Hi, we're bidding for a framework tender from the public authority that runs the region's hospitals and rail stations. They can't staff their night cleaning any more, so they want an autonomous floor scrubbing robot that sweeps, washes and dries hard indoor floors in one pass, with people around. Plan on 4,000 a year.

It should scrub a path at least 350 mm wide, and sweep to within 40 mm of a wall on its right. It carries 15 L of clean water and 15 L of dirty, cleans for 5 hours per charge on its light setting, and travels at 1 m/s or more. With full tanks it has to climb 8° ramps, and stay put there if the power goes. It also meets 20 mm thresholds and 35 mm lift gaps. Driving itself, it may be 750 mm wide and 750 mm long at most, must park under an 800 mm counter and turn round in a 1.2 m corridor. Empty, keep it under 85 kg. If it dies, one person must be able to push it away on the level with less than 150 N. The tender scores upkeep by ordinary cleaners, so changing what wears on the floor and emptying the debris should need no tools. Safety is to IEC 63327.

It backs onto our existing docking station: two charging contacts, 76 × 13 mm, centred 254 and 289 mm above the floor; a fill spout 411 mm up and 87 mm left of centre; a drain 202 mm up on centre. The hand charger has a 20 mm bayonet plug. We cut, bend, weld, machine and assemble in house. Nearby are foundries, forges, extruders, and plastics, rubber, spring and electronics firms, and we buy motors and sensors from catalogues.

**Design reasoning**

## What 105 kg on a wet ramp asks for

I aim for 75 kg empty, so full tanks make 105 kg, or 1030 N. On 8° the slope pulls back with 1030 · sin 8° = 143 N. I allow 21 N for rolling (0.02) and 28 N for the squeegee (55 N at a friction of 0.5), which makes 192 N at the tyres. The two main brushes turn against each other, so their drag largely cancels.

The other hard case is the threshold. An 80 mm caster wheel on a 20 mm step needs a push of 1.7 times its load to start rolling up.

## Turning in the corridor, with everything under the counter

| Choice | Taken | Weighed | Why it loses |
|---|---|---|---|
| Drive | two driven wheels a third of the length from the rear, caster 345 mm ahead | driven wheels where the caster is | the tail sweeps a 568 mm radius, 32 mm from the corridor's wall; mine sweeps 508 mm and leaves 92 mm |
| Scrubbing | two 72 mm rollers | one disc, 350 mm across | it takes 350 mm of length where the roller chamber takes 203, and throws no debris into a tray |
| Water | both tanks over the axle, battery ahead | battery over the axle, tanks 198 mm ahead | 294 N of water would shift the caster's load by 179 N; now it shifts by 23 N |
| Skin | injection moulded | thermoformed | bosses and inner seats would be glued on |

Clean water lies low and waste above it. The handle folds flat round the deck, so the stop button is the highest point, at 695 mm.

## Driving, holding and being pushed

Direct-drive hub motors with 140 mm tyres give 7 N m each: 2 · 7 / 0.07 = 200 N, just over the 192 N needed. Their peak would give 429 N, but the drivers hold them to 8 N m each. Spring-applied brakes of 8 N m each hold 229 N together. One alone holds 114 N, less than the slope's 143 N. So before each run the drivers turn each motor against its shut brake with 7 N m, and keep the robot off ramps if one slips.

A latching lever frees each brake without power. If the robot dies with its tools down, pushing takes about 21 + 28 + 51 = 100 N, with the brushes at a friction of 0.35. A 200 N shove at the handle, 0.34 m from its hinges, makes 68 N m; the two locking hinges hold 120.

Alone, the 5 mm base plate would bend about 2.9 mm per 1000 N at the caster (338 mm wide, 186 mm free). Two ribs therefore carry that load up to a beam between the side frames.

## Brushes that press evenly and come out by hand

The chamber hangs on parallel links. Two springs of 1.06 N/mm, squeezed by 29 mm, add 62 N to its weight, for 147 N on the floor. Each roller then needs 147 · 0.35 · 0.036 / 2 = 0.93 N m. A 0.25 N m motor through a 12:48 toothed belt gives 0.95 after losses. That is only 2% more, on a guessed friction, so the drag has to be measured before the motor is settled.

At the peak of 2.5 N m the belt pulls 109 N. It runs outside the bearings, so the outer 608 takes 109 · 19 / 7 = 296 N plus the belt's pretension. Its static rating is above 1 kN, so the pretension may load the shaft by up to 250 N. Lifting by 30 mm takes 85 + 2 · 1.06 · 59 = 210 N of the actuator's 500.

At the left, a magnetic cover and a latched flap open onto rollers and debris tray. Each roller slips off a dog that stays in its end plate's bearing. A side brush at the front right feeds dirt inward. Its sprung hub pushes onto the motor's shaft; a screw under it would need a screwdriver, and clear a 20 mm threshold by only 2.6 mm instead of 5.

## Drying behind the wheels, over a ramp's crest

The rear blade spans 578 mm, so it overlaps the scrubbed path by 89 mm each side when it trails straight. At an 8° crest the tool's hinge, 118 mm behind the axle, must drop 17 mm. I allow 25 mm, and 9° of tilt. The actuator only pulls, so the lowered tool follows the floor; lifting takes an estimated 180 N of its 500. Sprung latches release the tool by hand. Knurled M3 screws hold its blades and the flap's skirt, as cross-head ones would need a screwdriver. Their heads are 12 mm across and 7.5 mm high. They clear the wheels by over 10 mm at full swing, and the skirt's stay 2.5 mm off the floor when the bristles are spent.

The fan draws 17 kPa, and raising water to the riser's 610 mm top takes at most 6. That suction puts about 1.5 kN on the waste tank's front wall (0.38 × 0.23 m), so the tank has flutes, a collar and a recess. How far it still bends has to be worked out. A float closes the air port 12 mm above the full level.

## What each family is made of

| Pieces | Material | Process, and what it asks |
|---|---|---|
| Base plate, side frames, shelves | S235, 2.5 to 5 mm | laser, bend, weld, powder coat; tabs, slots and notches locate them |
| Nose ribs, bumper posts, shelf beam | S355, 4 mm | the same |
| Brush chamber, squeegee carrier | stainless 304; end frame 430, which magnets hold | laser, bend, weld |
| Links | stainless 304, 4 mm | stamped, bush seats reamed |
| Tanks | HDPE, 4 and 5 mm | rotational moulding; parted at half height, large radii |
| Shells, deck, lid | PC-ABS, 3 mm | injection moulding; leaning walls, slides for side seats |
| Handle, squeegee body | PA6-GF30 | injection moulding |
| Axle blocks | aluminium 6061 | sawn from an extrusion |
| Shafts, dogs | stainless 303 | turned |
| Blades, gaskets | natural rubber, EPDM foam | die cut |

Hub motors, caster, actuators, rollers, blower, pump, valves, battery, computer and sensors are bought.

## Power, and leads that move

The 25.6 V, 50 Ah battery holds 1280 Wh. The stop button opens the wheel, brush and fan relays and applies the brakes; the computer stays on. Leads to the lifted brush motors hang free for 165 and 175 mm. The 8 mm hose to the spray rail has its slack in its 128 mm length. Leads to the shells have service loops or in-line plugs.

## Building it and getting back in

The base plate comes first, with caster, brush chamber, squeegee carrier and wheels. The clean tank and then the welded frame go on from above, followed by waste tank, battery, fan and electronics. Deck, handle, shells and squeegee close it. Pump and valve are reached later through the battery shelf, once the battery is out.

## Check against the brief

| Target | Verdict |
|---|---|
| Sweep, wash and dry in one pass | to be tested: the blade spans the path, but the pick-up of dirt and water isn't shown |
| 350 mm path | met: 400 mm |
| 40 mm from the right wall | to be tested: 31 mm with the squeegee swung fully out and its corner roller on the wall, so steering may err by 9 mm |
| 15 L and 15 L | clean water missed by about 0.9 L: the tank holds 15 L to its roof, but its full sensor sits 12 mm lower, so roof and sensor must rise by 12 mm, and the robot to 707 mm; waste, 15 L at its sensor, and the taller clean tank, only just 15 L, to be tested |
| 5 h, light setting | missed on paper: 1280 / 255 W = 5.0 h, no reserve, and the scanner will draw more than the lidar's 2 W; the 85 W in that sum for the rollers barely covers 2 · 0.93 N m · 42 rad/s = 78 W at the bristles, before losses. The battery must grow, and weight and climb be worked out again |
| 1 m/s | met: 1.2 m/s |
| 8° climb | to be tested: 192 of 200 N, on wet tyres |
| Hold without power | to be tested for wet grip; torque suffices with both brakes working |
| 20 mm threshold | to be tested: needs a run-up; the side brush's hub clears by 5 mm |
| 35 mm gap | to be tested: the caster sinks 4 mm; the robot lifts its squeegee there, as its 30 mm wheels would drop in |
| 750 × 750 mm, 800 mm counter | met: 654 mm with the squeegee swung both ways, 675 mm, 695 mm (707 mm with the taller tank) |
| 1.2 m corridor | met: 1.02 m circle |
| 85 kg | to be tested: estimated at 75 kg |
| Push under 150 N | to be tested: about 100 N |
| No tools | missed in part: rollers, tray, squeegee, blades, skirt and side brush come off by hand; the small support wheels, and the shims that let the squeegee down as its blades wear, need a spanner until hand nuts are found that clear the corner rollers; tyres and caster wheels need tools too, and must get quick-release mounts unless the buyer exempts them, which is still to be asked |
| Dock and plug | met for sizes and places; docking itself to be tested |
| IEC 63327 | to be tested |
| 4,000 a year | processes suit it; not costed |

Three more weak spots remain. With full tanks the robot tips backwards at an estimated 14°, so it starts gently uphill. The drivers hold each motor to 8 N m, 229 N in all, as 1030 · cos 8° · tan 14° = 254 N lifts the caster; as the taller tank raises the weight a little, the tipping angle has to be measured, and thresholds tested at that limit. The bumper has only 4 mm of travel, far too little for the 76 J at full speed, so lidar, cameras and sonars must slow the robot first. A safety-rated laser scanner must replace the lidar, and itself open the wheel relay and apply the brakes; its reach has to be worked out, and the nose redrawn round it, as even small ones stand some 80 mm tall and the lidar's slot is 50 mm high. At the full dose of 0.3 L/min the clean water lasts less than 50 minutes, so long wet shifts depend on the dock.

The model that follows doesn't yet have the scanner, the hand nuts, the larger battery or the taller tank, for which waste tank, deck and shells have to be redrawn 12 mm higher. We can't release it until all four are in and the tyres' and caster's mounts are settled.

design.py (build123d, millimetres) builds the pieces and their assembly, and ends with product, the parts list, where each made piece names the folder of its shop programs. Its other words: bodies: what moves as one, the first standing still; joins: how the copies of a body hold; joints: a tree, each at 0 in the pose drawn; stops: copies that meet at the end of a range; loops: pins that close a linkage; couples: gears, screws, belts and cables; rolls: how it runs on the floor; springs: their two ends; cables: drawn only; order: each copy with the way it comes from, and how far; show: about six seconds of the product at work; along: threaded on before the wire is fixed; carries: the load of its use; yearly: how many are made in a year; spec: the ratings, loads, sizes and flows of such a product; drives: what moves each axis; tools: tool points with their payload. Part 1 of 6:

FILE: design.py
"""Autonomous floor scrubber. x to its right, y forward, z up; the origin lies on the floor under the drive axle."""
import math
from functools import cache

from build123d import *


# Shells. Each plan is (half width, flare of the flanks, rear y, rear crown radius, front y, front crown radius, corner radii from the rear left on).
WALL, LEAN, DRAFT = 3, 5, 1
EDGE_BREAK = 0.25  # on cut edges that a hand meets, where the piece can't be tumbled
FILLET, SHUT_OFF = WALL / 2, 3  # radius of the walls' inside corners; degrees by which an edge leans where the mould's halves shut along it
REAR_FOOT, FRONT_FOOT, CHIN, DECK_Z, TOP_Z = 146, 169, 218, 630, 668
REAR_Y, REAR_CROWN, FRONT_Y, FRONT_CROWN = -201, 1200, 359, 700
FLANK_FLARE, FLANK_TURN, FLANK_R = 0.7, 165, 1500  # the flanks flare by their moulds' draft, and curve in ahead of FLANK_TURN
REAR_HALF, FRONT_HALF = 272, 266
REAR_PLAN = (REAR_HALF, FLANK_FLARE, REAR_Y, REAR_CROWN, 330, 9000, (105, 105, 90, 90))
FRONT_PLAN = (FRONT_HALF, -FLANK_FLARE, -140, 9000, FRONT_Y, FRONT_CROWN, (60, 60, 90, 90))
TOP_PLAN = (224, 0, -154.5, 1160, 292, 9000, (60, 60, 54, 54))
DECK_PLAN = (*TOP_PLAN[:4], 318.5, 660, (60, 60, 50, 50))  # the deck's floor laps over the front shell's top edge
SEAL_SIZE, SEAL_GAP, SEAL_FROM, DAM_HALF, DAM_Y, DAM_H, DAM_T = (6.5, 3), 2, 100, 169, 293.5, 4, 1.8  # a foam strip closes that lap, and a dam turns water away from the screen
BASE_FOOT, BASE_CREASE, BASE_TOP = 42, 124, 168
BASE_PLAN = (270, 0, -191, 1200, 417, 1500, (118, 118, 55, 130))
NOSE_PLAN = (264, 0, -188, 1200, 364, 900, (112, 112, 75, 108))
CHEVRON = [(-215, REAR_FOOT), (-18, 150, 45), (180, 474, 50), (97, 632, 45), (-72, 635, 12), (-90, 617, 8), (-215, 615)]
BEVEL_W, BEVEL_DEEP = 12, 1.5  # along the edges of the rear shell's wings
FRONT_EDGE = [(-22, FRONT_FOOT), (78, FRONT_FOOT + 1, 8), (100, CHIN - 2, 30), (420, CHIN + 1.5), (420, DECK_Z - SEAL_GAP), (72, DECK_Z - SEAL_GAP), (156, 474, 40)]
WAIST = [(258, 30, 8), (258, 82, 10), (226, 142, 25), (26, 286, 60)]
WHEEL_ARCH = [(-230, 122), (-52, 117), (26, 110, 34), (40, BASE_FOOT + 1, 8), (56, BASE_FOOT - 2), (-230, 0)]
HATCH_Y, HATCH_TOP, TRIM_Y, TRIM_BRIDGE = (58, 296), 121, 12, (147, 161)
BUMPER_Z, BUMPER_PROUD, BUMPER_TRAVEL, BUMPER_ENDS = (43, 83), 6.5, 4, (306, 222)  # ends: left, right

# Rear port panel
PORT_HALF, PORT_TOP, PORT_R = 152, 532, 78
PORT_SCREWS = [(-144, 383), (144, 383), (-117, 179), (117, 179)]
PORT_SCREW_L = {383: 12, 179: 35, 367: 25}  # by height
PAD_SCREW, PORT_DIMPLES = (0, 367), [(s * x, z) for s in (-1, 1) for x, z in ((141, 462), (145, 229))]
PAD_Z, PAD_SIZE, PAD_RISE = 401, (272, 106), 3
FILL_AT, FILL_MOUTH, FILL_THROAT, FILL_R, FILL_END = (-87, 411), (76, 66), (68, 35), 17, -155.3
DOCK_EYE_Z, DOCK_EYE_D, REAR_EYE_Z = 412, 26, 502
CONTACT_Z, CONTACT_SIZE, CONTACT_T, CONTACT_STUDS, CONTACT_PAD = (289, 254), (76, 13), 2, (-24, 24), (124, 68)
DRAIN_Z, DRAIN_SIZE, DRAIN_EARS, DRAIN_SEAT = 202, (86, 65), (-52, 52), -190

# Screen, windows, sensors
SCREEN = Plane((0, 333, 560), x_dir=(-1, 0, 0), z_dir=(0, math.cos(math.radians(25)), math.sin(math.radians(25))))  # the bezel's back
BEZEL_TOP, BEZEL_BOTTOM, BEZEL_HALF, BEZEL_R, BEZEL_DEEP, GLASS_T = 144, 135, 93, 32, 24, 2
BEZEL_FILLET = 1.3
SCREEN_SCREWS = [(x, v) for x in (-70, 70) for v in (-50, 40)]
SCOOP_SIZE, SCOOP_DEEP = (164, 60), 11  # finger room in the hood, under the bezel
WINDOW_Z, WINDOW_SIZE, WINDOW_T, WINDOW_RIM, CAMERA_Z, CAMERA_SEAT = 333, (43, 150), 1.5, 2, 345, 310
SHELL_SCREWS = [(136, 420), (122, 560), (58, 290)]  # the front shell's, under the rear shell's overlap
CLIP_AT, CLIP_W = [(91, 375), (87, 588)], 20  # forks inside the rear shell's wings that take the front shell's edge
CLIP_SECTION = [(-16, 0), (14, 0), (14, -1.8), (11, -3), (0, -3), (0, -6.5), (17, -6.9), (22, -8.5), (22, -9.5), (-1.5, -9.5), (-2.5, -8.5), (-2.5, -3.5), (-3.5, -2.5), (-16, -2.5)]
SONAR_Z, SONAR_D, SONAR_PITCH, SONAR_PLATE, SEAT_DEEP = 250, 21, 29, (75, 50), 1.5
SONAR_PLAY = 0.4  # takes up the scatter of the heads' pitch; the glue fills it
SONAR_REAR_Y, SONAR_SIDE_Y, SONAR_FRONT_X = -66, 210, 153
MICROPHONE, FRONT_SPRUE, REAR_SPRUE, SPRUE_D = (0, 251), (0, 294), (36, 516), 6.5  # the sprues are drilled out, behind window and panel
SOCKET_WINDOW = (SONAR_PLATE[0] - 12, SONAR_PLATE[1] - 12)
SOCKET_Y, SOCKET_MAGNETS, CUP_SCREWS, CUP_FLOOR, CUP_SEAT = 121, [(-26, -14), (26, 14)], [(-26, 14), (26, -14)], (-22, -20), -7.5
CUP_POST, CUP_FILLET = 4.5, 1  # radii of the posts in the cup's corners, and of its floor's edge
SOCKET_FLANGE, SOCKET_D, SOCKET_SCREWS = (33, 2.5), 20, [(u, v) for u in (-13, 13) for v in (-13, 13)]  # a 20 mm bayonet socket's square flange, with its holes 26 apart
LIDAR_Y, LIDAR_SCREWS = 320, [(-18, 0), (18, 0)]
NOSE_EYE_Y, NOSE_EYE_SIZE, NOSE_EYE_EARS, NOSE_EYE_SEAT = 388, (83, 16), (-52, 52), 132

# Deck, lid and handle
FLOOR_Z, TOP_R = DECK_Z + WALL, 24
CROWN_HALF, CROWN_Y, CROWN_SEAM = 188, (2.5, 252), 22
STOP_Y, SKY_EYE_Y, KEY_AT = 72, 175, (-178, -100)
HANDLE_AXIS, HANDLE_OPEN = (-50, 650), 110
HANDLE_SCREWS_Y, HANDLE_BOSS_X, HANDLE_SEAT, ARM_SIZE = (-18, 40), 204, 648, (16, 9)
COVER_SCREWS, COVER_Z = [(s * x, y) for s in (-1, 1) for x, y in ((HANDLE_BOSS_X, 75), (HANDLE_BOSS_X, 165), (90, 271))], 637.5
PIVOT_SCREWS, PIVOT_TAB = [(HANDLE_AXIS[0], z) for z in (600, 558)], 7.5
LID_AXIS, LID_OPEN, LID_HALF = (-5, 661), 100, 186
LID_FRONT = [(LID_AXIS[0], FLOOR_Z), (LID_AXIS[0] + 3.4, LID_AXIS[1] - 3), (LID_AXIS[0] + 4, TOP_Z + 1)]
TAIL_X, TAIL_L, TAIL_DEEP = (158.5, 162.5), 33, 10.5  # the lid's two tails stop it on the deck
TAIL_TOP = [(TAIL_L, 1.5), (4.4, 3.3), (3.5, 6)]  # from the lid's axis
DECK_SCREWS = [(s * 208, y) for s in (-1, 1) for y in (30, 120, 205)]
STRIP_SCREWS = [(-120, -136), (0, -142), (120, -136)]

# Chassis and frame
PLATE_Z, PLATE_T, SHEET, HEAVY = 146, 5, 2.5, 4
PLATE_TOP = PLATE_Z + PLATE_T
FRAME_X, BULKHEAD_Y, PANEL_Y, BACK_Y = 197, 86, 272, -155
TANK_SHELF_Z, BATTERY_SHELF_Z = 373.5, 219
FOOT_SCREWS = [(s * 211, y) for s in (-1, 1) for y in (-68, 5, 65)]
DOWEL_D, DOWEL_L, FOOT_DOWELS = 6, 12, [(s * 211, 100) for s in (-1, 1)]
TAB_L, TAB_PLAY, BULKHEAD_TABS, SHELF_TABS = 20, 0.15, (200, 560), (-90, 50)  # welded plates find their places by tabs and slots
PLATE_WAYS, STOP_WAY, WAY_D = [(-107, 108), (-70, 100), (107, 108), (-66, 248), (-160, 100), (0, 277)], (0, 626), 16
LINED = {"panel": ((126, 20), 7), "way": ((27, 98), 8), "window": ((115, 120), 15)}  # openings with an edge strip: clear size and corner radius
LINING, FRAME_WAY, FRAME_WINDOW = 1.5, (107.5, 345), (172.5, 500)
PEG_D, CLIP_STAND = 4.9, 24  # hole for a barbed peg; from sheet to cable
PLATE_CLIPS, SHELF_CLIPS, BULKHEAD_CLIP = [(-107, 82), (107, 82), (-70, 64)], [(172, 141), (146, 149.5)], (-54, 227)
CLINCH = {3: (4.2, 6.3, 1.5), 4: (5.4, 7.9, 2), 5: (6.4, 8.7, 2)}  # self-clinching nuts: hole, body, height
NOSE_SCREWS, TRIM_SCREWS = ([(s * x, y) for s in (-1, 1) for x, y in spots] for spots in (((243, 126), (165, 305)), ((238, -88), (240, -10))))
BASE_SCREWS = NOSE_SCREWS + TRIM_SCREWS
PANEL_SCREWS = [(s * 183, z) for s in (-1, 1) for z in (295, 410, 520)]
BACK_EAR_SCREW, BACK_FOOT_SCREWS = (-132, 364), [(-100, -170), (100, -170)]
BATTERY_SIZE, BATTERY_Y, BATTERY_SCREWS = (320, 138, 210), 198, [(x, y) for x in (-172, 172) for y in (-45, 45)]
BOARD_SIZE, BOARD_R, BOARD_T, BOARD_X, BOARD_Z, BOARD_LIFT = (120, 150), 3, 1.6, 103, 345, 7.5
LOOM_Z = 444
BOARD_HOLES = [(x, y) for x in (-55, 55) for y in (-70, 70)]
POWER_PLUGS = {  # each plug's way out of the board, and its place along that edge
    "wheels": ((0, 1), -36), "brushes": ((0, 1), 0), "fan": ((0, 1), 36), "battery": ((-1, 0), -25), "charge": ((-1, 0), -46), "stop": ((-1, 0), 6), "key": ((-1, 0), -6),
    "dock": ((0, -1), -26), "control": ((0, -1), 30)}
BLADE_FUSES, FUSE_PEG = {"wheels": (-42, -4), "brushes": (-6, -4), "fan": (30, -4), "charge": (-22, -37.5)}, (1.25, 6.4)  # ATO holders
CONTROL_PLUGS = {
    "computer": ((0, 1), -38), "fan speed": ((0, 1), -22), "waste level": ((0, 1), -10), "clean low": ((0, 1), 2), "brush lift": ((0, 1), 17), "pump": ((0, 1), 31), "valve": ((0, 1), 42),
    "light": ((1, 0), 50), "rear sensors": ((1, 0), 36), "drain": ((1, 0), 22), "squeegee lift": ((1, 0), 4), "wheel bus": ((1, 0), -14), "left sonars": ((1, 0), -32), "left barrier": ((1, 0), -50),
    "supply": ((0, -1), -32), "brush bus": ((0, -1), -6), "side brush": ((0, -1), 6.5), "right barrier": ((0, -1), 18), "right sonars": ((0, -1), 36), "clean full": ((-1, 0), 52), "battery bus": ((-1, 0), 36),
    "charge inhibit": ((-1, 0), 22)}
DRIVER_AT, DRIVER_HOLES = (190, 345), [(-58, 0), (58, 0)]
COMPUTER_Z, COMPUTER_HOLES = 497, [(x, 0) for x in (-88, 88)]
SPEAKER_AT, SPEAKER_HOLES = (-130, 486), [(-24, 0), (24, 0)]
LINE_PLUG = (40, 13, 12)  # pegged on the back frame, where a hand reaches them through the port panel's opening
LINE_PLUGS = {"left sonar": (-112, 262, (0, 0, -1)), "right sonar": (118, 262, (0, 0, -1)), "dock eye": (-70, 364, (1, 0, 0)), "dock": (98, 262, (0, 0, 1))}

# Water and air
TANK_X, CLEAN_WALL, WASTE_WALL, TANK_R, TANK_FRONT = (-192, 188), 4, 5, 12, 85  # 15 L each; screwed to the left frame, and free to grow 4 toward the right one
CLEAN_Z, CLEAN_REAR, WASTE_Z, WASTE_REAR = (PLATE_TOP, 370), -152, (TANK_SHELF_Z + SHEET, 608), -141
FLUTE_X, FRONT_FLUTE_X, SIDE_FLUTE_Y, FLUTE_W, FLUTE_DEEP, FLUTE_END = (-100, 0, 100), (100,), -50, 22, 14, -52  # flutes, collar and recess stiffen the waste tank against the fan's 17 kPa
COLLAR_HALF, COLLAR_Y, MOUTH_Z = 158, (-120, 82), 620  # the raised top, under which the air passes from the filter box to the float
SUMP_SIZE, SUMP_DEEP = (56, 60), 8
CHANNEL_X, CHANNEL_Y, NECK_HALF, NECK_FRONT, NECK_TOP = (-26, 91), -48, 48, -104, 446
MOUTH_Y, MOUTH_SIZE, MOUTH_R = -61, (220, 74), 15
THUMB_SCREWS, TANK_LID_Z, TANK_LID_T = [(s * 136, MOUTH_Y) for s in (-1, 1)], MOUTH_Z + 7, 2.5
FOAM = {"tank": 10, "filler": 8, "rail": 3}  # free thickness of each seal; each is squeezed by about a third
RISER_AT, RISER_D, RISER_Z = (66, -70), 32, (335, 610)
OUTLET_AT, FEED_AT, FAN_AT, FAN_PORT_D, FAN_TUBE = (6, -92), (-152, -125), (-50, 535), 38, 26  # the fan's inlet tube slides in the snorkel's grommet
FULL_Z, AIR_HOLE_D, AIR_HOLES = 590, 14, [(x, 605) for x in range(-90, 37, 18)]  # FULL_Z: 15 L
SNORKEL_SIZE, SNORKEL_WALL, SNORKEL_R, SNORKEL_Z, RECESS_GAP = (62, 56), 3, 6, (FAN_AT[1] - 31, 661), 3.5  # outside the tank, in a recess; its port lies in the top, 30 over the full level
FLOAT_D, FLOAT_TRAVEL, FLOAT_AT, FLOAT_SEAT, CAGE_D, CAGE_FLANGE = 42, 40, (-121, 46), (32, -5), 47, (56, 3)  # the seat's bore, and its level from the tank's top
FLOAT_Z = MOUTH_Z + FLOAT_SEAT[1] - math.sqrt(FLOAT_D**2 - FLOAT_SEAT[0] ** 2) / 2 - FLOAT_TRAVEL  # its middle at rest; it shuts 12 above the full level
GROMMET_LIP = 2.5
SNORKEL_ARM = MOUTH_Z + CAGE_FLANGE[1] + GROMMET_LIP  # the underside of its arm
FAN_SCREWS = [(76 * math.cos(math.radians(a)), 76 * math.sin(math.radians(a))) for a in (30, 150, 270)]
TANK_BOSSES, TANK_SLOT, TANK_DRAFT = [(45, sum(z) / 2) for z in (CLEAN_Z, WASTE_Z)], 3, 0.6  # the slots take up the mouldings' scatter
EXHAUST_AT, LEVEL_AT = (150, 108), [(82, 180), (60, 354), (55, FULL_Z)]  # clean low, clean full, waste full
PUMP_AT, PUMP_HOLES, VALVE_AT, VALVE_HOLES = (-97, 158), [(-14, -28), (14, 28)], (-40, 222), [(0, -22), (0, 22)]

# Wheels
WHEEL_D, TYRE_W, TRACK, RIM_D, AXLE_D, AXLE_FLATS = 140, 56, 420, 108, 17, 14
AXLE_Z, BLOCK_X, BLOCK_W = WHEEL_D / 2, 156, 42
BLOCK_FLANGE, AXLE_END = 7, BLOCK_X - BLOCK_W / 2 - 7
LEVER_X, LEVER_L, LEVER_RISE, LEVER_THROW = 178, 130, 17, 12  # each brake's hand release, reached under the rear trim; lifted, it stays over centre
BLOCK_SCREWS, CAP_SCREWS = [(x, y) for x in (-10, 10) for y in (-33, 33)], [(x, y) for x in (-10, 10) for y in (-16, 16)]
BLOCK_DOWELS = [(0, y) for y in (-33, 33)]
COVER_HOLES = [(46 * math.cos(math.radians(a)), 46 * math.sin(math.radians(a))) for a in (30, 150, 270)]
CASTER_Y, CASTER_H, CASTER_D, CASTER_TRAIL = 345, 92, 80, 20
CASTER_SCREWS = [(x, y) for x in (-31, 31) for y in (-24, 24)]
CHEEK_Y, CHEEK_TAB = (312, 382), 332
RIB_X, RIB_Y, RIB_TOP, RIB_TOE, RIB_TAB = 28, (240, 352), (254, 275), PLATE_TOP + 12, 300  # two ribs carry the caster's load up to the shelf's beam
BEAM_Y, BEAM_TOP, BEAM_TAB = PANEL_Y - HEAVY, BATTERY_SHELF_Z + SHEET + 28, 12  # the battery is lifted over it

# Both lifts hang on four like links
LINK_L, LIFT, LINK_W, PIVOT_D, BUSH_D, BUSH_L = 80, 30, 20, 6, 8, 6
BRUSH_DROP, TOOL_DROP = 8, 25  # below a level floor: for the bristles' wear; for the crest of an 8 degree ramp, the blades' lay and their wear
LINK_RUN, LINK_RISE = math.sqrt(LINK_L**2 - (LIFT / 2) ** 2), LIFT / 2
BRUSH_CHEEK, BRUSH_PIVOTS, CHEEK_HEEL = 70, [(294, 70), (294, 104)], 248
TOOL_CHEEK, TOOL_PIVOTS, SWING_FRAME_Y = 90, [(-84, 65), (-104, 100)], (-45, 8)
BRUSH_RAM, TOOL_RAM = [(108, 252), (108, 92)], [(44, 121.5), (-77, 47)]  # each actuator's fixed pin and rod pin
SPRING_AT, SPRING_D, SPRING_WIRE = [(-32, 153), (32, 153)], 30, 2  # on the hood's ridge, near the lug that lifts against them
TOOL_SPRING_AT, SPRING_PAD = [(-64, -69), (64, -69)], 32

# Brush chamber
ROLLER_D, ROLLER_L, ROLLER_Y = 72, 400, (164, 238)
ROLLER_Z = ROLLER_D / 2
HOOD_HALF, HOOD_Y, HOOD_Z, HOOD_T, END_T = 204, (76, 279), (12, 77), 2, 3
END_X = HOOD_HALF + END_T
RIDGE, LIP = [(118, HOOD_Z[1]), (136, 88), (184, 88), (202, HOOD_Z[1])], (127.5, 22)  # the throw channel over the rear roller; the upturned edge that keeps the tray off it
TRAY_X, TRAY_Y, TRAY_TOP, TRAY_KEY, DRAINS = (-210, 202), (79, 125), 60, 80, range(-180, 181, 24)
TRAY_LIP = [(190, 46, 4), (192, 70)]  # low, toward the roller
BELT_PITCH, BELT_W, PULLEY_TEETH, BELT_CENTRES, BELT_X = 3, 9, (12, 48), 74.5, 229.5  # 3GT, 81 teeth
BELT_CORD, BELT_BACK = 0.38, 0.9  # from the pulley's rim to the pitch line, and on to the belt's back
MOTOR_X, MOTOR_FOOT, MOTOR_SHAFT_L, SET_SCREW_AT = 219, 70, 24, 10  # the belt runs 10.5 from the motor's face
MOTOR_Z, MOTOR_HOLES = ROLLER_Z + BELT_CENTRES, [(u, v) for u in (-15.5, 15.5) for v in (-15.5, 15.5)]  # NEMA 17 face
HOUSING_HOLES = [(18 * math.cos(math.radians(a)), 18 * math.sin(math.radians(a))) for a in (30, 150, 270)]
BELT_SET, SHAFT_FLAT = 1.5, 0.5  # a motor slides so far each way to tension its belt; depth of the set screws' flats
GUARD_X, GUARD_Y, GUARD_Z = 248, (133, 269), (HOOD_Z[0], 110)
GUARD_NOTCH = (24, 2)  # in the guard's floor, under each belt: its width, and how far it runs past the belt's edge
GUARD_SCREWS = [(y, z) for y in (GUARD_Y[0] - 9, HOOD_Y[1] + 2.5) for z in (30, 46)]
BEARING_D, BEARING_BORE, BEARING_W, DOG_D, DOG_L, DOG_PIN = 22, 8, 7, 12, 22, 15  # 608
PEG_Z, PEGS_Y, MAGNET = 81, (-24, 24), (10, 5)
FLAP_X, FLAP_T, FLAP_AXIS, FLAP_PIN_D, FLAP_OPEN, SKIRT_SCREWS = -227, 1.5, (-217, 98), 4, 100, [(y, 16.5) for y in (92, 135, 201, 264)]
FLAP_BOLT, FLAP_BOLT_D, FLAP_BOLT_TRAVEL = (-233.5, 64), 5, 6  # keeps the flap shut, and with it the rollers and the tray in
BOLT_HOLES = [(-9.5, -20), (9.5, -20)]
RAIL_Y, RAIL_Z, RAIL_INLET, JETS, JET_D = 224, HOOD_Z[1] + 2, 70, [-175 + 50 * k for k in range(8)], 0.5  # 0.3 L/min at 0.1 bar; the pump doses in pulses
RAIL_STUDS = [(x, RAIL_Y + v) for x in (-165, -55, 55, 165) for v in (-13.5, 13.5)]
SIDE_BRUSH_AT, SIDE_BRUSH_R, SIDE_MOTOR_Z, SIDE_TUFTS = (210, 366), 86, 50, 10
SIDE_MOTOR_HOLES = [(15.5 * math.cos(math.radians(a)), 15.5 * math.sin(math.radians(a))) for a in (90, 210, 330)]
BUMPER_X, BUMPER_POST_Y, BUMPER_SEAT_Y, BUMPER_SCREW_Y, TONGUE_X, TAB_Z = (-126, 114), 337, 360, (356, 394), 26, (59, 62)  # the guides lie at half the bumper's height
GUIDE_X, GUIDE_WALL, GUIDE_SLOTS, POST_X, POST_TAB, TONGUE_Z = (-21, 37), 2.4, (6.3, 7.4), (-16, 38), 15, sum(TAB_Z) / 2  # one slot is snug; in the others the bumper can cock
KEEPER_X, KEEPER_Y, KEEPER_Z, HATCH_MAGNETS, HATCH_PEG = -250, (66, 288.5), 80, (54, 106), 4.2
KEEPER_W, KEEPER_FACE = 14, KEEPER_X - PLATE_T / 2  # the keepers are as thick as the base plate, and let halfway into its edge

# Squeegee and its carrier
KING_Y, SWING, SWING_POSE, SWING_GUIDES = 60, 5, 4, [(-55, -28), (55, -28)]
BAR_Y, BAR_Z, BAR_HALF, PIN_X, PIN_Z, PIN_D, PIN_L, PIN_GROOVE = (-112, -104), (40, 78), 124, 99, 58, 12, 63, (3, 10.2)
PIN_NOTCH, PIN_NOSE, PIN_BORE = 2, (2.5, 6), 12.7  # the latch drops into a notch in the pin's inner side
BAR_ARCH, YOKE_Y, YOKE_TOP = (36, 4), (-96, -92), 90  # the arch's half width and height
TILT_AXIS, TILT = (-118, 85), 9  # the bar hangs on two knuckles, so that the tool lies flat on a ramp
TILT_PIN, TILT_PINS = (8, 24), [(s * 36, 66) for s in (-1, 1)]  # dowels in the bar, which the yoke's slots stop both ways
BLADE_REAR, BLADE_FRONT, BLADE_HALF = (-184, 480), (-150, 560), 297  # y and radius of the body's two faces
BODY_Z, BODY_WALL, BLADE_T, STRIP_T, STUD_Z = (10, 44), 3, 2.5, 1, 19
REAR_STUDS, FRONT_STUDS = [s * a for s in (-1, 1) for a in (8, 17.5, 27, 35.5)], [-28.5, -15, 0, 15, 28.5]  # degrees from the middle
CHANNEL_R = 2.5  # along the suction channel's ceiling
CUFF_Y, CUFF_D = -167, 42
KNUCKLE, KNUCKLE_MIDDLE = (12, 44), 16
TOWER_X, TOWER_Y, TOWER_TOP = (78, 121), (-168, -113), 75
LATCH_AT, LATCH_SPRING, LATCH_TRAVEL, HUB_H, POST_THREAD = (129, -150), (-131, PIN_Z), 3, 16, 10
LATCH_X, BOLT_Y, BOLT_HALF, SPRING_FLOOR = (138.5, 142.5), (-121.7, -116.7), 10, TOWER_X[1] - 1.8  # faces of a latch's thumb plate and of its bolt
CORNER_AT, CORNER_D = (290, -76), 52
SUPPORTS, SUPPORT_D, SUPPORT_GAP = [(-287, -39), (0, -208), (287, -39)], 30, 3  # the blades are drawn straight: they lay over by the gap before the wheels bear
SHIMS, SHIM_T = 3, 1.6  # washers under each ledge; one moves on top for each 1.6 that the blades wear
FORK_Z = BODY_Z[1] - BODY_WALL - SHIMS * SHIM_T
TAIL_RIM, TAIL_RIB = (24.5, 12), (18, 7)  # the tail wheel's ledge catches the robot if it rears: half widths and rib heights, at the cuff and at the wheel
RUNNER_AT, RUNNER_Z = [(s * 88, 298) for s in (-1, 1)], FORK_Z - SUPPORT_GAP + BRUSH_DROP  # two like wheels lead the chamber over strips, and keep it off the floor when the bristles are spent

SLOPE, SHUT_SLOPE = math.tan(math.radians(LEAN)), math.tan(math.radians(SHUT_OFF))
SIDES, MIDDLE = (-1, 1), [(0, 0)]
PLANES = {"x": Plane.YZ, "y": Plane.XZ, "z": Plane.XY}
LEFT, RIGHT, BACK, AHEAD, DOWN, UP = (-1, 0, 0), (1, 0, 0), (0, -1, 0), (0, 1, 0), (0, 0, -1), (0, 0, 1)


# Sketches

def polyline(points, closed=True):
    """Lines through (u, v) points; a third number rounds that corner."""
    at, corners = [Vector(p[0], p[1]) for p in points], []
    for k, p in enumerate(points):
        if len(p) < 3 or not p[2]:
            corners.append([at[k]])
            continue
        a, b = (at[k - 1] - at[k]).normalized(), (at[(k + 1) % len(at)] - at[k]).normalized()
        half = math.radians(a.get_angle(b)) / 2
        reach = p[2] / math.tan(half)
        corners.append([at[k] + a * reach, at[k] + (a + b).normalized() * (p[2] / math.sin(half) - p[2]), at[k] + b * reach])
    edges = []
    for k, corner in enumerate(corners):
        if len(corner) == 3:
            edges.append(Edge.make_three_point_arc(*corner))
        if (closed or k < len(at) - 1) and (corners[(k + 1) % len(at)][0] - corner[-1]).length > 1e-6:
            edges.append(Edge.make_line(corner[-1], corners[(k + 1) % len(at)][0]))
    return edges


def outline(points):
    return Face(Wire(polyline(points)))


def both_sides(points):
    """The right half of an outline, and its mirror image."""
    return [*points, *[(-p[0], *p[1:]) for p in points[::-1]]]


def span(u0, u1, v0, v1, r=0):
    return outline([(u0, v0, r), (u1, v0, r), (u1, v1, r), (u0, v1, r)])


def oblong(size, r=0, at=(0, 0), grow=0):
    w, h = size[0] / 2 + grow, size[1] / 2 + grow
    return span(at[0] - w, at[0] + w, at[1] - h, at[1] + h, min(r + grow, w, h) if r else 0)


def disc(d, at=(0, 0)):
    return Face(Wire(Edge.make_circle(d / 2, Plane((*at, 0)))))


def slot(a, b, w):
    a, b = Vector(*a), Vector(*b)
    return oblong(((b - a).length + w, w), w).moved(Location((a + b) / 2, (0, 0, math.degrees(math.atan2((b - a).Y, (b - a).X)))))


def around(centre, spots):
    return [(centre[0] + u, centre[1] + v) for u, v in spots]


@cache
def plan(half, flare, rear, rear_r, front, front_r, corners, turn=None):
    """A shell's plan: two flanks between two crowned ends, with round corners."""
    flank = lambda y: Vector(half + y * math.tan(math.radians(flare)), y)
    side = [Edge.make_line(flank(rear - 20), flank(turn or front + 20))]
    if turn:
        way = side[0] % 1
        centre = flank(turn) + Vector(-way.Y, way.X) * FLANK_R
        side.append(Edge.make_tangent_arc(flank(turn), way, centre + (flank(turn) - centre).rotate(Axis.Z, 9)))
    ends = [Edge.make_line(p, (-p.X, p.Y)) for p in (side[0] @ 0, side[-1] @ 1)]
    face = Face(Wire([*side, *ends, *(e.mirror(Plane.YZ) for e in side)]))
    for crown in (disc(2 * rear_r, (0, rear + rear_r)).rotate(Axis((0, rear + rear_r, 0), UP), 90), disc(2 * front_r, (0, front - front_r))):
        face = (face & crown).faces()[0]
    for (sx, sy), r in zip(((-1, -1), (1, -1), (1, 1), (-1, 1)), corners):
        face = face.fillet_2d(r, [max(face.vertices(), key=lambda v: sx * v.X + sy * v.Y)])
    return face


# Bodies and features

def inward(face, edge, t):
    middle = Vector(UP).cross(edge % 0.5)
    return Vector(UP).cross(edge % t) * (1 if face.is_inside(edge @ 0.5 + middle * 0.02) else -1)


def rim(face, inset, z):
    """A smooth outline, moved in by inset and lifted to z."""
    spots = [(e, [e @ t + inward(face, e, t) * inset + Vector(0, 0, z) for t in (0, 0.5, 1)]) for e in face.edges()]
    return Wire([Edge.make_line(p[0], p[2]) if e.geom_type == GeomType.LINE else Edge.make_three_point_arc(*p) for e, p in spots])


def wrapped(face, profile):
    """The solid whose side is a profile of (inset, z) led round a smooth outline of lines and arcs."""
    faces = [Face(rim(face, *profile[k][:2])) for k in (0, -1)]
    for edge in face.edges():
        way = inward(face, edge, 0)
        for part in (Plane(edge @ 0, x_dir=way, z_dir=way.cross(Vector(UP))) * e for e in polyline(profile, closed=False)):
            if edge.geom_type == GeomType.LINE:
                faces.append(Face.extrude(part, edge @ 1 - edge @ 0))
            else:
                faces.append(Face.revolve(part, math.degrees(edge.length / edge.radius), Axis(edge.arc_center, (edge @ 0 - edge.arc_center).cross(edge % 0))))
    return Solid(Shell(faces)).fix()


def prism(on, face, a, b, draft=0):
    """A sketch extruded from a to b along an axis or a plane's normal; it narrows toward b by draft."""
    plane, (a, b) = PLANES.get(on) if isinstance(on, str) else on, (-a, -b) if on == "y" else (a, b)
    inset = abs(b - a) * math.tan(math.radians(draft))
    if not draft:
        return plane * Solid.extrude(face.moved(Pos(0, 0, a)), (0, 0, b - a))
    if len(face.edges()) == 1:
        circle = face.edge()
        return plane * Solid.make_cone(circle.radius, circle.radius - inset, abs(b - a), Plane(circle.arc_center + Vector(0, 0, a), z_dir=(0, 0, b - a)))
    return plane * wrapped(face, [(0, a), (inset, b)])


def hump(face, foot, top, draft, root=0, crest=0):
    """A drafted body from the level of a wall's face up or down to top, with these radii at its root and at its crest."""
    lean = abs(top - foot) * math.tan(math.radians(draft))
    profile = [(-root - 0.1, foot + math.copysign(root, foot - top)), (-root - 0.1, foot), (0, foot, root)] if root else [(0, foot)]
    profile += [(lean, top, crest), (lean + crest + 0.05, top)] if crest else [(lean, top)]
    if len(face.edges()) > 1:
        return wrapped(face, profile)
    circle = face.edge()
    section = outline([(0, profile[0][1]), *((circle.radius - inset, *rest) for inset, *rest in profile), (0, top)])
    return Solid.revolve(Plane.XZ * section, 360, Axis.Z).clean().moved(Pos(circle.arc_center))


def pad(on, face, a, b, draft=0):
    add(prism(on, face, a, b, draft))


def pocket(on, face, a, b, draft=0):
    add(prism(on, face, a, b, draft), mode=Mode.SUBTRACT)


def trim(on, face, a=-500, b=800):
    add(prism(on, face, a, b), mode=Mode.INTERSECT)


def bosses(on, spots, d, a, b, draft=0):
    add([prism(on, disc(d, at), a, b, draft) for at in spots])


def holes(on, spots, d, a, b, draft=0):
    add([prism(on, disc(d, at), a, b, draft) for at in spots], mode=Mode.SUBTRACT)


def turned(profile, mode=Mode.ADD):
    """A half section of (radius, z), revolved about z."""
    revolve(Plane.XZ * outline(profile), Axis.Z, mode=mode)


def folded(on, path, t, a, b):
    """Sheet of thickness t along a path (its left face), from a to b; the inner radius is t."""
    at = [Vector(*p) for p in path]
    right = [(q - p).normalized().cross(Vector(UP)) * t for p, q in zip(at, at[1:])]
    one, other = [path[0]], [tuple(at[0] + right[0])[:2]]
    for p, before, after in zip(at[1:], right, right[1:]):
        outer = before.cross(after).Z < 0
        one.append((p.X, p.Y, 2 * t if outer else t))
        other.append((*tuple(p + (before + after) / (1 + before.dot(after) / t**2))[:2], t if outer else 2 * t))
    pad(on, outline([*one, path[-1], tuple(at[-1] + right[-1])[:2], *other[::-1]]), a, b)


def is_corner(body, edge):
    """Whether the two faces at an edge meet at an angle."""
    one, other = (face.normal_at(edge @ 0.5) for face in body.faces() if any(edge.is_same(e) for e in face.edges()))
    return one.get_angle(other) > 20


def facing(point, way, x=None):
    """The place of a piece whose z points this way."""
    return Location(Plane(point, z_dir=way, x_dir=x))


# The skin

def leaning(face, foot, inset, z0, z1):
    return wrapped(face, [(inset + (z - foot) * SLOPE, z) for z in (z0, z1)])


@cache
def rear_skin(inset=0):
    return leaning(plan(*REAR_PLAN), REAR_FOOT, inset, 120 - inset, 660 + inset)


@cache
def front_skin(inset=0):
    return leaning(plan(*FRONT_PLAN, FLANK_TURN), FRONT_FOOT, inset, 150 - inset, 670 + inset)


@cache
def top_skin(inset=0):
    """The rounded cap that lid and handle share."""
    return wrapped(plan(*TOP_PLAN, FLANK_TURN), [(inset, DECK_Z - inset), (inset + 2.8, TOP_Z - 6 - inset, TOP_R - inset), (40, TOP_Z - inset)])


@cache
def base_skin(inset=0):
    """Upright skirt, then the nose's slope up to the floor of the lidar slot."""
    skirt, nose = plan(*BASE_PLAN), plan(*NOSE_PLAN)
    lean = (BASE_CREASE - BASE_FOOT) * math.tan(math.radians(DRAFT))
    crease = [rim(skirt, inset + lean, BASE_CREASE - inset / 3)]
    if inset == WALL:  # inside, a bevel fills the crease
        share = lambda a, b: a + (b - a) * 0.04
        slope = plan(*map(share, BASE_PLAN[:-1], NOSE_PLAN[:-1]), tuple(map(share, BASE_PLAN[-1], NOSE_PLAN[-1])))
        crease = [rim(skirt, inset + lean, BASE_CREASE - 2.5), rim(slope, share(inset + lean, inset * 0.8), share(BASE_CREASE - inset / 3, BASE_TOP - inset))]
    body = Solid.make_loft([rim(skirt, inset, BASE_FOOT - inset), *crease, rim(nose, inset * 0.8, BASE_TOP - inset)], ruled=True)
    return body.fillet(9 - inset, body.edges().group_by(Axis.Z)[-1])


def rear_y(x, z, inset=0):
    return REAR_Y + REAR_CROWN - math.sqrt((REAR_CROWN - inset - (z - REAR_FOOT) * SLOPE) ** 2 - x * x)


def on_skin(x, y, z, heading):
    """The plane that touches a leaning shell; heading: where it faces, in degrees from +x."""
    c, s = math.cos(math.radians(heading)), math.sin(math.radians(heading))
    return Plane((x, y, z), x_dir=(-s, c, 0), z_dir=(c, s, SLOPE))


def on_rear(z):
    return on_skin(0, rear_y(0, z), z, -90)


def on_front(x, z):
    r = FRONT_CROWN - (z - FRONT_FOOT) * SLOPE
    return on_skin(x, FRONT_Y - FRONT_CROWN + math.sqrt(r * r - x * x), z, math.degrees(math.acos(x / r)))


def on_flank(side, y, z=SONAR_Z, rear=False):
    half, foot, flare = (REAR_HALF, REAR_FOOT, FLANK_FLARE) if rear else (FRONT_HALF, FRONT_FOOT, -FLANK_FLARE)
    ahead = 0 if rear else max(y - FLANK_TURN, 0)
    x = half + y * math.tan(math.radians(flare)) - (z - foot) * SLOPE - ahead**2 / (2 * FLANK_R)
    return on_skin(side * x, y, z, 90 - side * (90 + flare - math.degrees(ahead / FLANK_R)))


REAR_SONARS = [on_flank(s, SONAR_REAR_Y, rear=True) for s in SIDES]
SIDE_SONARS = [on_flank(s, SONAR_SIDE_Y) for s in SIDES]
FRONT_SONARS = [on_front(s * SONAR_FRONT_X, SONAR_Z) for s in SIDES]
SOCKET, WINDOW = on_flank(1, SOCKET_Y), on_front(0, WINDOW_Z)
SHELL_SEATS = [on_flank(s, *at) for at in SHELL_SCREWS for s in SIDES]


def seat(plane, size=SONAR_PLATE, r=14, ledge=6):
    """A shallow seat for a flush plate, and the window in its floor."""
    return plane * wrapped(oblong(size, r, grow=0.3), [(-1.7, 4), (0, -SEAT_DEEP), (ledge, -SEAT_DEEP), (ledge + 1.2, -6)])


def arch(grow):
    return outline(both_sides([(PORT_HALF + grow, 100), (PORT_HALF + grow, PORT_TOP + grow, PORT_R + grow)]))


def well(at, d, floor, deep=16):
    """A round pit from behind the robot, down to its floor at that y."""
    return prism("y", disc(d, at), floor, floor - deep, -DRAFT)


def port_seat(at):
    """Where the head of a port panel screw bears; its tip ends flush with the nut."""
    return BACK_Y + CLINCH[4][2] - PORT_SCREW_L[at[1]]


@cache
def rear_face():
    """The rear shell's outside, with the rebate of the port panel."""
    with BuildPart() as face:
        add(rear_skin())
        add(prism("y", arch(0), -230, -140) - rear_skin(WALL + 0.2), mode=Mode.SUBTRACT)
        add([well(at, 14.4, port_seat(at) + 2.5) for at in PORT_SCREWS], mode=Mode.SUBTRACT)
    return face.part


def wing_bevel(side, corners, reach):
    """What is cut from a wing along an outline of (y, z), between the y of reach."""
    plane = on_flank(side, 0, 400, rear=True)
    flat = lambda points: outline([(*tuple(plane.to_local_coords(plane.intersect(Axis((0, y, z), RIGHT))))[:2], *r) for y, z, *r in points])
    slope = BEVEL_W / BEVEL_DEEP
    land = plane * wrapped(flat(corners), [(-0.5 * slope, -BEVEL_DEEP - 0.5), (BEVEL_W + slope, 1)])
    return prism(plane, flat([(reach[0], reach[2]), (reach[1], reach[2]), (reach[1], 645), (reach[0], 645)]), -BEVEL_DEEP - 0.4, 0.9) - land


def slant_bevel(side):
    foot, tip, head = (Vector(*p[:2]) for p in CHEVRON[1:4])
    low, high = tuple(foot + (foot - tip) * 0.5)[:2], tuple(head + (head - tip) * 0.4)[:2]
    return wing_bevel(side, [(*low, 25), CHEVRON[2], (*high, 25), (low[0], high[1], 25)], (-35, 190, 130))


def top_bevel(side):
    front, rear = (Vector(*p[:2]) for p in CHEVRON[3:5])
    ends = [tuple(a + (a - b) * 0.6)[:2] for a, b in ((front, rear), (rear, front))]
    return wing_bevel(side, [*((*p, 25) for p in ends), *((p[0], 520, 25) for p in ends[::-1])], (-110, 125, 600))


def rear_moulding():
    window = [(60, 160, 10), (75, 198, 10), (PORT_HALF - 19, 198, 10), (PORT_HALF - 19, PORT_TOP - 26, PORT_R - 26), (23, PORT_TOP - 26, 4), (23, PORT_TOP - 8, 4)]
    with BuildPart() as shell:
        add(rear_skin() - rear_skin(WALL))
        add((prism("y", arch(2.5), -230, -140) & rear_skin(1.5)) - rear_skin(2 * WALL + 0.2))  # flange behind the port panel
        pocket("y", outline(both_sides(window)), -230, -140)
        for at in PORT_SCREWS:  # cups and tubes that reach the back frame
            add(prism("y", disc(18.6, at), port_seat(at) + 5, port_seat(at) - 9, -DRAFT) & rear_skin(4.5))
            bosses("y", [at], 9, BACK_Y - SHEET, port_seat(at) + 4, -0.6)
        add(prism("y", arch(0), -230, -140) - rear_skin(WALL + 0.2), mode=Mode.SUBTRACT)
        add([well(at, 14.4, port_seat(at) + 2.5) for at in PORT_SCREWS], mode=Mode.SUBTRACT)
        for at in PORT_SCREWS:
            holes("y", [at], 4.5, port_seat(at) + 2, BACK_Y, -0.6)
        trim("x", outline(CHEVRON))
        for bevel in (slant_bevel, top_bevel):
            add([bevel(s) for s in SIDES], mode=Mode.SUBTRACT)
        add([seat(p) for p in REAR_SONARS], mode=Mode.SUBTRACT)
    return shell.part


def make_rear_shell():
    with BuildPart() as shell:
        add(rear_moulding())
        holes("y", [REAR_SPRUE], SPRUE_D, -180, -150)
    return shell.part


def oval(grow=0):
    """The drain fitting with its two ears."""
    body = oblong(DRAIN_SIZE, DRAIN_SIZE[1] / 2 - 0.5, (0, DRAIN_Z), grow)
    face = (body + oblong((2 * DRAIN_EARS[1] + 13, 16), 5, (0, DRAIN_Z), grow)).faces()[0]
    return face.fillet_2d(5 - grow, [v for v in face.vertices() if abs(abs(v.Y - DRAIN_Z) - 8 - grow) < 0.01 and abs(v.X) < DRAIN_SIZE[0] / 2 + grow])


def funnel(grow):
    mouth, throat = oblong(FILL_MOUTH, 12, (FILL_AT[0], FILL_AT[1] - 2), grow + 1), oblong(FILL_THROAT, FILL_R, FILL_AT, grow)
    return Solid.make_loft([(Plane.XZ.offset(-y) * f).outer_wire() for y, f in ((-183, mouth), (FILL_END - grow / 100, throat))], ruled=True)


def rear_eye(grow=0):
    return outline([(-20 - 1.7 * grow, REAR_EYE_Z - 11 - grow, 5 + grow), (20 + 1.7 * grow, REAR_EYE_Z - 11 - grow, 5 + grow), (0, REAR_EYE_Z + 22 + 2 * grow, 8 + grow)])


def contact_y(z):
    return round(rear_y(0, z) - 1.5, 1)


@cache
def port_face():
    """The port panel's outside: raised pad, contact lands, drain recess, funnel and screw wells."""
    with BuildPart() as face:
        add(rear_skin() & prism("y", arch(30), -230, -120))
        add(prism(on_rear(PAD_Z), oblong(PAD_SIZE, 20, grow=4), -11, 5, 30) & rear_skin(-PAD_RISE))
        add(prism(on_rear(sum(CONTACT_Z) / 2 + 3), oblong(CONTACT_PAD, 16, grow=2), -4, 1, 30) & rear_skin(-0.5))
        for z in CONTACT_Z:
            pad("y", oblong(CONTACT_SIZE, 2, (0, z), 2), contact_y(z) + 4.5, contact_y(z), 10)
        add(Plane.XZ * hump(oval(1.8), 210, -DRAIN_SEAT, 2, crest=1), mode=Mode.SUBTRACT)
        add(funnel(0), mode=Mode.SUBTRACT)
        add([well(at, 9, port_seat(at)) for at in (*PORT_SCREWS, PAD_SCREW)], mode=Mode.SUBTRACT)
        add([well(at, 5, rear_y(*at) + 1.2) for at in PORT_DIMPLES], mode=Mode.SUBTRACT)
    return face.part


def make_port_panel():
    with BuildPart() as room:
        add(rear_skin(WALL) & prism("y", arch(40), -230, -110))
        add(prism(on_rear(PAD_Z), oblong(PAD_SIZE, 20, grow=2), -13, 3, 30) & rear_skin(WALL - PAD_RISE + 0.01))
        for z in CONTACT_Z:
            pad("y", oblong(CONTACT_SIZE, 2, (0, z), 1), contact_y(z) + 7.5, contact_y(z) + WALL, 10)
        pocket("y", oval(3.5), DRAIN_SEAT + 2.5, -210, -2)
        fillet(room.edges(Select.NEW), 1.2)
        add(funnel(2.6), mode=Mode.SUBTRACT)
        fillet(room.edges(Select.NEW), FILLET)
        add([well(at, 13.6, port_seat(at) + 2.5) for at in (*PORT_SCREWS, PAD_SCREW)], mode=Mode.SUBTRACT)
        holes("y", [PAD_SCREW], 9, BACK_Y - SHEET, port_seat(PAD_SCREW), -0.6)
        holes("y", [(x, DRAIN_Z) for x in DRAIN_EARS], 6.5, DRAIN_SEAT + 9, DRAIN_SEAT, -DRAFT)
    with BuildPart() as panel:
        add(port_face())
        trim("y", (arch(-0.4) & span(-200, 200, REAR_FOOT, 600)).faces()[0])
        add(room.part, mode=Mode.SUBTRACT)
        holes("y", [*PORT_SCREWS, PAD_SCREW], 4.3, -200, -150, -0.6)
        holes("y", [(x, z) for x in CONTACT_STUDS for z in CONTACT_Z], 4.5, -200, -170)
        holes("y", [(x, DRAIN_Z) for x in DRAIN_EARS], 2.3, -200, -170)
        holes("y", [(0, DRAIN_Z)], 30, -200, -170)  # the drain hose is drawn out through it, to be clipped on
        holes("y", [(0, DOCK_EYE_Z)], DOCK_EYE_D + 0.1, -190, -160)
        pocket("y", rear_eye(0.05), -180, -160)
    return panel.part


def bezel_outline(grow=0):
    return outline(both_sides([(BEZEL_BOTTOM + grow, -BEZEL_HALF - grow, BEZEL_R + grow), (BEZEL_TOP + grow, BEZEL_HALF + grow, BEZEL_R + grow)]))


def screen_hood(inset):
    """The outline of the hood at the bezel's back, with its finger scoop."""
    scoop = oblong(SCOOP_SIZE, 16, (0, SCOOP_DEEP - BEZEL_HALF - SCOOP_SIZE[1] / 2), inset)
    face = (bezel_outline(-1.4 - inset) - scoop).faces()[0]
    return face.fillet_2d(FILLET + WALL - inset + 0.5, face.vertices().group_by(Axis.Y)[0].sort_by(lambda v: abs(v.X))[:2])


@cache
def front_face(inset=0):
    """The front shell with the hood that carries the screen."""
    lean = math.tan(math.radians(3))
    front = [(-inset * lean, -inset, FILLET), (FILLET, -inset)] if inset else [(30 * lean, 30)]
    with BuildPart() as face:
        add(front_skin(inset))
        add(SCREEN * wrapped(screen_hood(inset), [(-90 * lean, -90), *front]))
        if not inset:
            fillet(face.edges(Select.NEW), FILLET)
        pocket(SCREEN, oblong((600, 500)), -inset, 60)
    return face.part


def thumb_dimple():
    """Under the socket cover's edge."""
    return prism(SOCKET, disc(26, (0, -SONAR_PLATE[1] / 2 - 1)), 2, -1.3, 68)


def front_moulding():
    with BuildPart() as shell:
        add(front_face())
        add(front_face(WALL), mode=Mode.SUBTRACT)
        trim("x", outline(FRONT_EDGE))
        add([seat(p) for p in (*SIDE_SONARS, *FRONT_SONARS, SOCKET)], mode=Mode.SUBTRACT)
        add([*window_cuts(), thumb_dimple()], mode=Mode.SUBTRACT)
        pocket("y", oblong((60, 24), 8, (0, 548)), 320, 360)  # screen leads
    return shell.part


def make_front_shell():
    with BuildPart() as shell:
        add(front_moulding())
        holes(SCREEN, SCREEN_SCREWS, 4.5, -5, 1)
        for plane in SHELL_SEATS:
            holes(plane, [(0, 0)], 4.5, -5, 1)
        holes("y", [MICROPHONE], 4, 340, 360)
        holes("y", [FRONT_SPRUE], SPRUE_D, 335, 360)
    return shell.part


def window_cuts():
    return [prism(WINDOW, oblong(WINDOW_SIZE, 30, grow=0.3), -WINDOW_T, 3, -12), prism(WINDOW, oblong((26, 80), 10, (0, CAMERA_Z - WINDOW_Z)), -5, 0, -12)]


def make_front_window():
    with BuildPart() as window:
        pad("z", oblong(WINDOW_SIZE, 30, grow=-WINDOW_RIM - 0.2), -WINDOW_T, 0)
    return window.part

def make_window_rim():
    with BuildPart() as ring:
        pad("z", oblong(WINDOW_SIZE, 30), -WINDOW_T, 0)
        pocket("z", oblong(WINDOW_SIZE, 30, grow=-WINDOW_RIM), -2, 1)
        chamfer(ring.edges().group_by(Axis.Z)[-1], EDGE_BREAK)
    return ring.part


def make_screen_bezel():
    with BuildPart() as bezel:
        add(wrapped(bezel_outline(), [(0, 0), (1.6, BEZEL_DEEP, 2.5), (4.5, BEZEL_DEEP), (9, BEZEL_DEEP)]))
        add(wrapped(bezel_outline(), [(11.5, BEZEL_DEEP + 1), (11.6, BEZEL_DEEP - GLASS_T), (16, BEZEL_DEEP - GLASS_T), (16.4, 2.5, BEZEL_FILLET), (18, 2.5)]), mode=Mode.SUBTRACT)
        add(bezel_core(), mode=Mode.SUBTRACT)
        add([hump(disc(9, at), 2.5, 13.5, DRAFT, BEZEL_FILLET) for at in SCREEN_SCREWS])  # screwed on from inside the shell
        add(bezel_pilots(), mode=Mode.SUBTRACT)
        pocket("z", oblong((70, 36), 8, (0, -12)), -1, 4)
    return bezel.part


def bezel_core():
    """The hollow in the back of the bezel's frame."""
    return hump(bezel_outline(-2.6), -1, BEZEL_DEEP - 4, 3.5, crest=BEZEL_FILLET) - hump(bezel_outline(-13.4), BEZEL_DEEP - 4, -2, DRAFT, BEZEL_FILLET)


def bezel_pilots():
    return [prism("z", disc(3.5, at), -1, 11.3, 0.6) for at in SCREEN_SCREWS]


def waist(grow, z0):
    return wrapped(outline(both_sides(WAIST)), [(-grow + (z - BASE_TOP) * 0.035, z) for z in (z0, CHIN - 0.5 - grow)])


def nose_plane():
    """Touches the nose's slope at its window."""
    run, rise = BASE_PLAN[4] - 1.4 - NOSE_PLAN[4], BASE_TOP - BASE_CREASE
    return Plane((0, NOSE_EYE_Y, BASE_TOP - (NOSE_EYE_Y - NOSE_PLAN[4]) * rise / run), x_dir=(-1, 0, 0), z_dir=(0, rise, run))


@cache
def base_face():
    with BuildPart() as face:
        add(base_skin())
        add(waist(0, BASE_TOP - 2) & prism("x", outline([(61, 160), (400, 160), (400, CHIN), (65, CHIN)]), -300, 300))
        floor = prism("z", Face(rim(plan(*NOSE_PLAN), 8.5, 0)), BASE_TOP - 2, BASE_TOP + 3, DRAFT) & prism("z", span(-300, 300, 82, 400), BASE_TOP - 2, BASE_TOP + 3)
        add(hump(outline(both_sides(WAIST)), BASE_TOP, BASE_TOP + 2, 4, FILLET) & floor)  # the round at the waist's foot
        pocket(nose_plane(), oblong((104, 32), 16), -1.3, 2, -55)
        holes("z", NOSE_SCREWS[1::2], 5, BASE_TOP + 0.1, BASE_TOP - 0.7, 45)  # dimples in the slot's floor
    return face.part


def base_opening():
    """Where frame and tanks rise through the base shell."""
    rear = outline(both_sides([(135, -230), (135, -168, 10), (226, -160, 70), (226, 90)]))
    return [waist(-WALL, PLATE_TOP + 2), prism("z", rear, TRIM_BRIDGE[1], 300)]


def bumper_ways():
    """Notches for the bumper's guides."""
    (x0, x1), top = GUIDE_X, BUMPER_Z[1] + 1
    flare = (top - 30) * SHUT_SLOPE
    return [prism("y", outline([(x + x0 - 2 - flare, 30), (x + x1 + 2 + flare, 30), (x + x1 + 2, top), (x + x0 - 2, top)]), 380, 450) for x in BUMPER_X]


def base_half(side):
    """All that lies ahead of (1) or behind (-1) the seam over the wheels."""
    seam = [(0.55 + BASE_CREASE * SHUT_SLOPE, 0), (0.55, BASE_CREASE), (0.1, BASE_TOP + 1), (0.1, 300)]
    return prism("x", outline([*((TRIM_Y + side * gap, z) for gap, z in seam), (side * 500, 300), (side * 500, 0)]), -300, 300)


def trim_notch():
    """Under the rear trim's bridge."""
    return prism("y", outline(both_sides([(92, 100), (82, TRIM_BRIDGE[0], 4)])), -230, -150)


@cache
def base_shell():
    with BuildPart() as shell:
        add(base_face())
        add(base_skin(WALL), mode=Mode.SUBTRACT)
        add(base_opening(), mode=Mode.SUBTRACT)
        pocket("x", outline(WHEEL_ARCH), -300, 300)
        add(trim_notch(), mode=Mode.SUBTRACT)
        pocket("x", hatch_outline(0.4), -300, -250)
        add(bumper_ways(), mode=Mode.SUBTRACT)
        bosses("z", BASE_SCREWS, 8.5, PLATE_TOP, BASE_TOP - 2, -DRAFT)
        holes("z", BASE_SCREWS, 3.5, PLATE_TOP - 1, BASE_TOP - WALL, 0.6)
        ears = [(x, NOSE_EYE_Y - 6) for x in NOSE_EYE_EARS]
        add([prism("z", disc(6.5, at), NOSE_EYE_SEAT, BASE_TOP, -DRAFT) & base_skin(2) for at in ears])
        holes("z", ears, 2.4, NOSE_EYE_SEAT - 1, NOSE_EYE_SEAT + 17, 0.6)
        add(nose_window(), mode=Mode.SUBTRACT)
    return shell.part


def make_nose_cover():
    with BuildPart() as cover:
        add(base_shell() & base_half(1))
    return cover.part


def make_rear_trim():
    with BuildPart() as trim_piece:
        add(base_shell() & base_half(-1))
    return trim_piece.part


def nose_window():
    return prism("z", oblong(NOSE_EYE_SIZE, 8, (0, NOSE_EYE_Y), 0.3), 125, 170, -0.6)


def hatch_outline(grow=0):
    return outline([(HATCH_Y[0] - grow - 1.5, 30), (HATCH_Y[1] + grow + 1.5, 30), (HATCH_Y[1] + grow, HATCH_TOP + grow, 12), (HATCH_Y[0] - grow, HATCH_TOP + grow, 12)])


def make_hatch_cover():
    magnets = [(y, z) for y in KEEPER_Y for z in HATCH_MAGNETS]
    with BuildPart() as cover:
        add(base_skin() & prism("x", hatch_outline(), -300, -250))
        add(base_skin(WALL), mode=Mode.SUBTRACT)
        bosses("x", magnets, MAGNET[0] + 3.5, KEEPER_FACE - 0.2, -267.5, -DRAFT)
        bosses("x", [(y, KEEPER_Z) for y in KEEPER_Y], HATCH_PEG, -267.5, KEEPER_X + 0.5, 0.6)  # pegs that keep it from sliding
        holes("x", magnets, MAGNET[0] + 0.3, KEEPER_X, KEEPER_FACE - MAGNET[1], 0.6)
        holes("x", magnets, MAGNET[0] - 1.5, KEEPER_FACE - 4, -265, DRAFT)
    return cover.part


def bumper_skin(inset=0):
    x, z = inset - BUMPER_PROUD + 0.7, BUMPER_Z[1] - inset
    side = [(x - 0.7, BUMPER_Z[0] - inset), *([(x, z - 1.7), (x + 1.7, z)] if inset > 1 else [(x, z, 5.5 - inset)]), (12, z)]
    return wrapped(plan(*BASE_PLAN), side).moved(Pos(0, BUMPER_TRAVEL + 0.5))


def bumper_face():
    top = BUMPER_Z[1] + 0.5
    ends = [outline([(end + 0.7 - (top - 30) * SHUT_SLOPE, 30), (500, 30), (500, top), (end + 0.7, top, 13)]) for end in BUMPER_ENDS]
    return bumper_skin() & (prism("x", ends[0], -300, 0) + prism("x", ends[1], 0, 300))


def bumper_lip(slope=0):
    """All that lies behind the bumper's top edge, or behind a face that slopes back from under it."""
    z = BUMPER_Z[1] - 2.6
    return wrapped(plan(*BASE_PLAN), [((z - 30) * slope - 0.2, 30), *[(-0.2, z)] * bool(slope), (-0.2, 90)]).moved(Pos(0, BUMPER_TRAVEL + 0.5))


def guide_trough(x):
    """The room between a guide's two ribs, over its floor."""
    return hump(span(x + GUIDE_X[0] + GUIDE_WALL, x + GUIDE_X[1] - GUIDE_WALL, 320, 440, 2), BUMPER_Z[1] + 0.1, TAB_Z[1], DRAFT, crest=GUIDE_WALL / 2) & bumper_lip(SHUT_SLOPE)
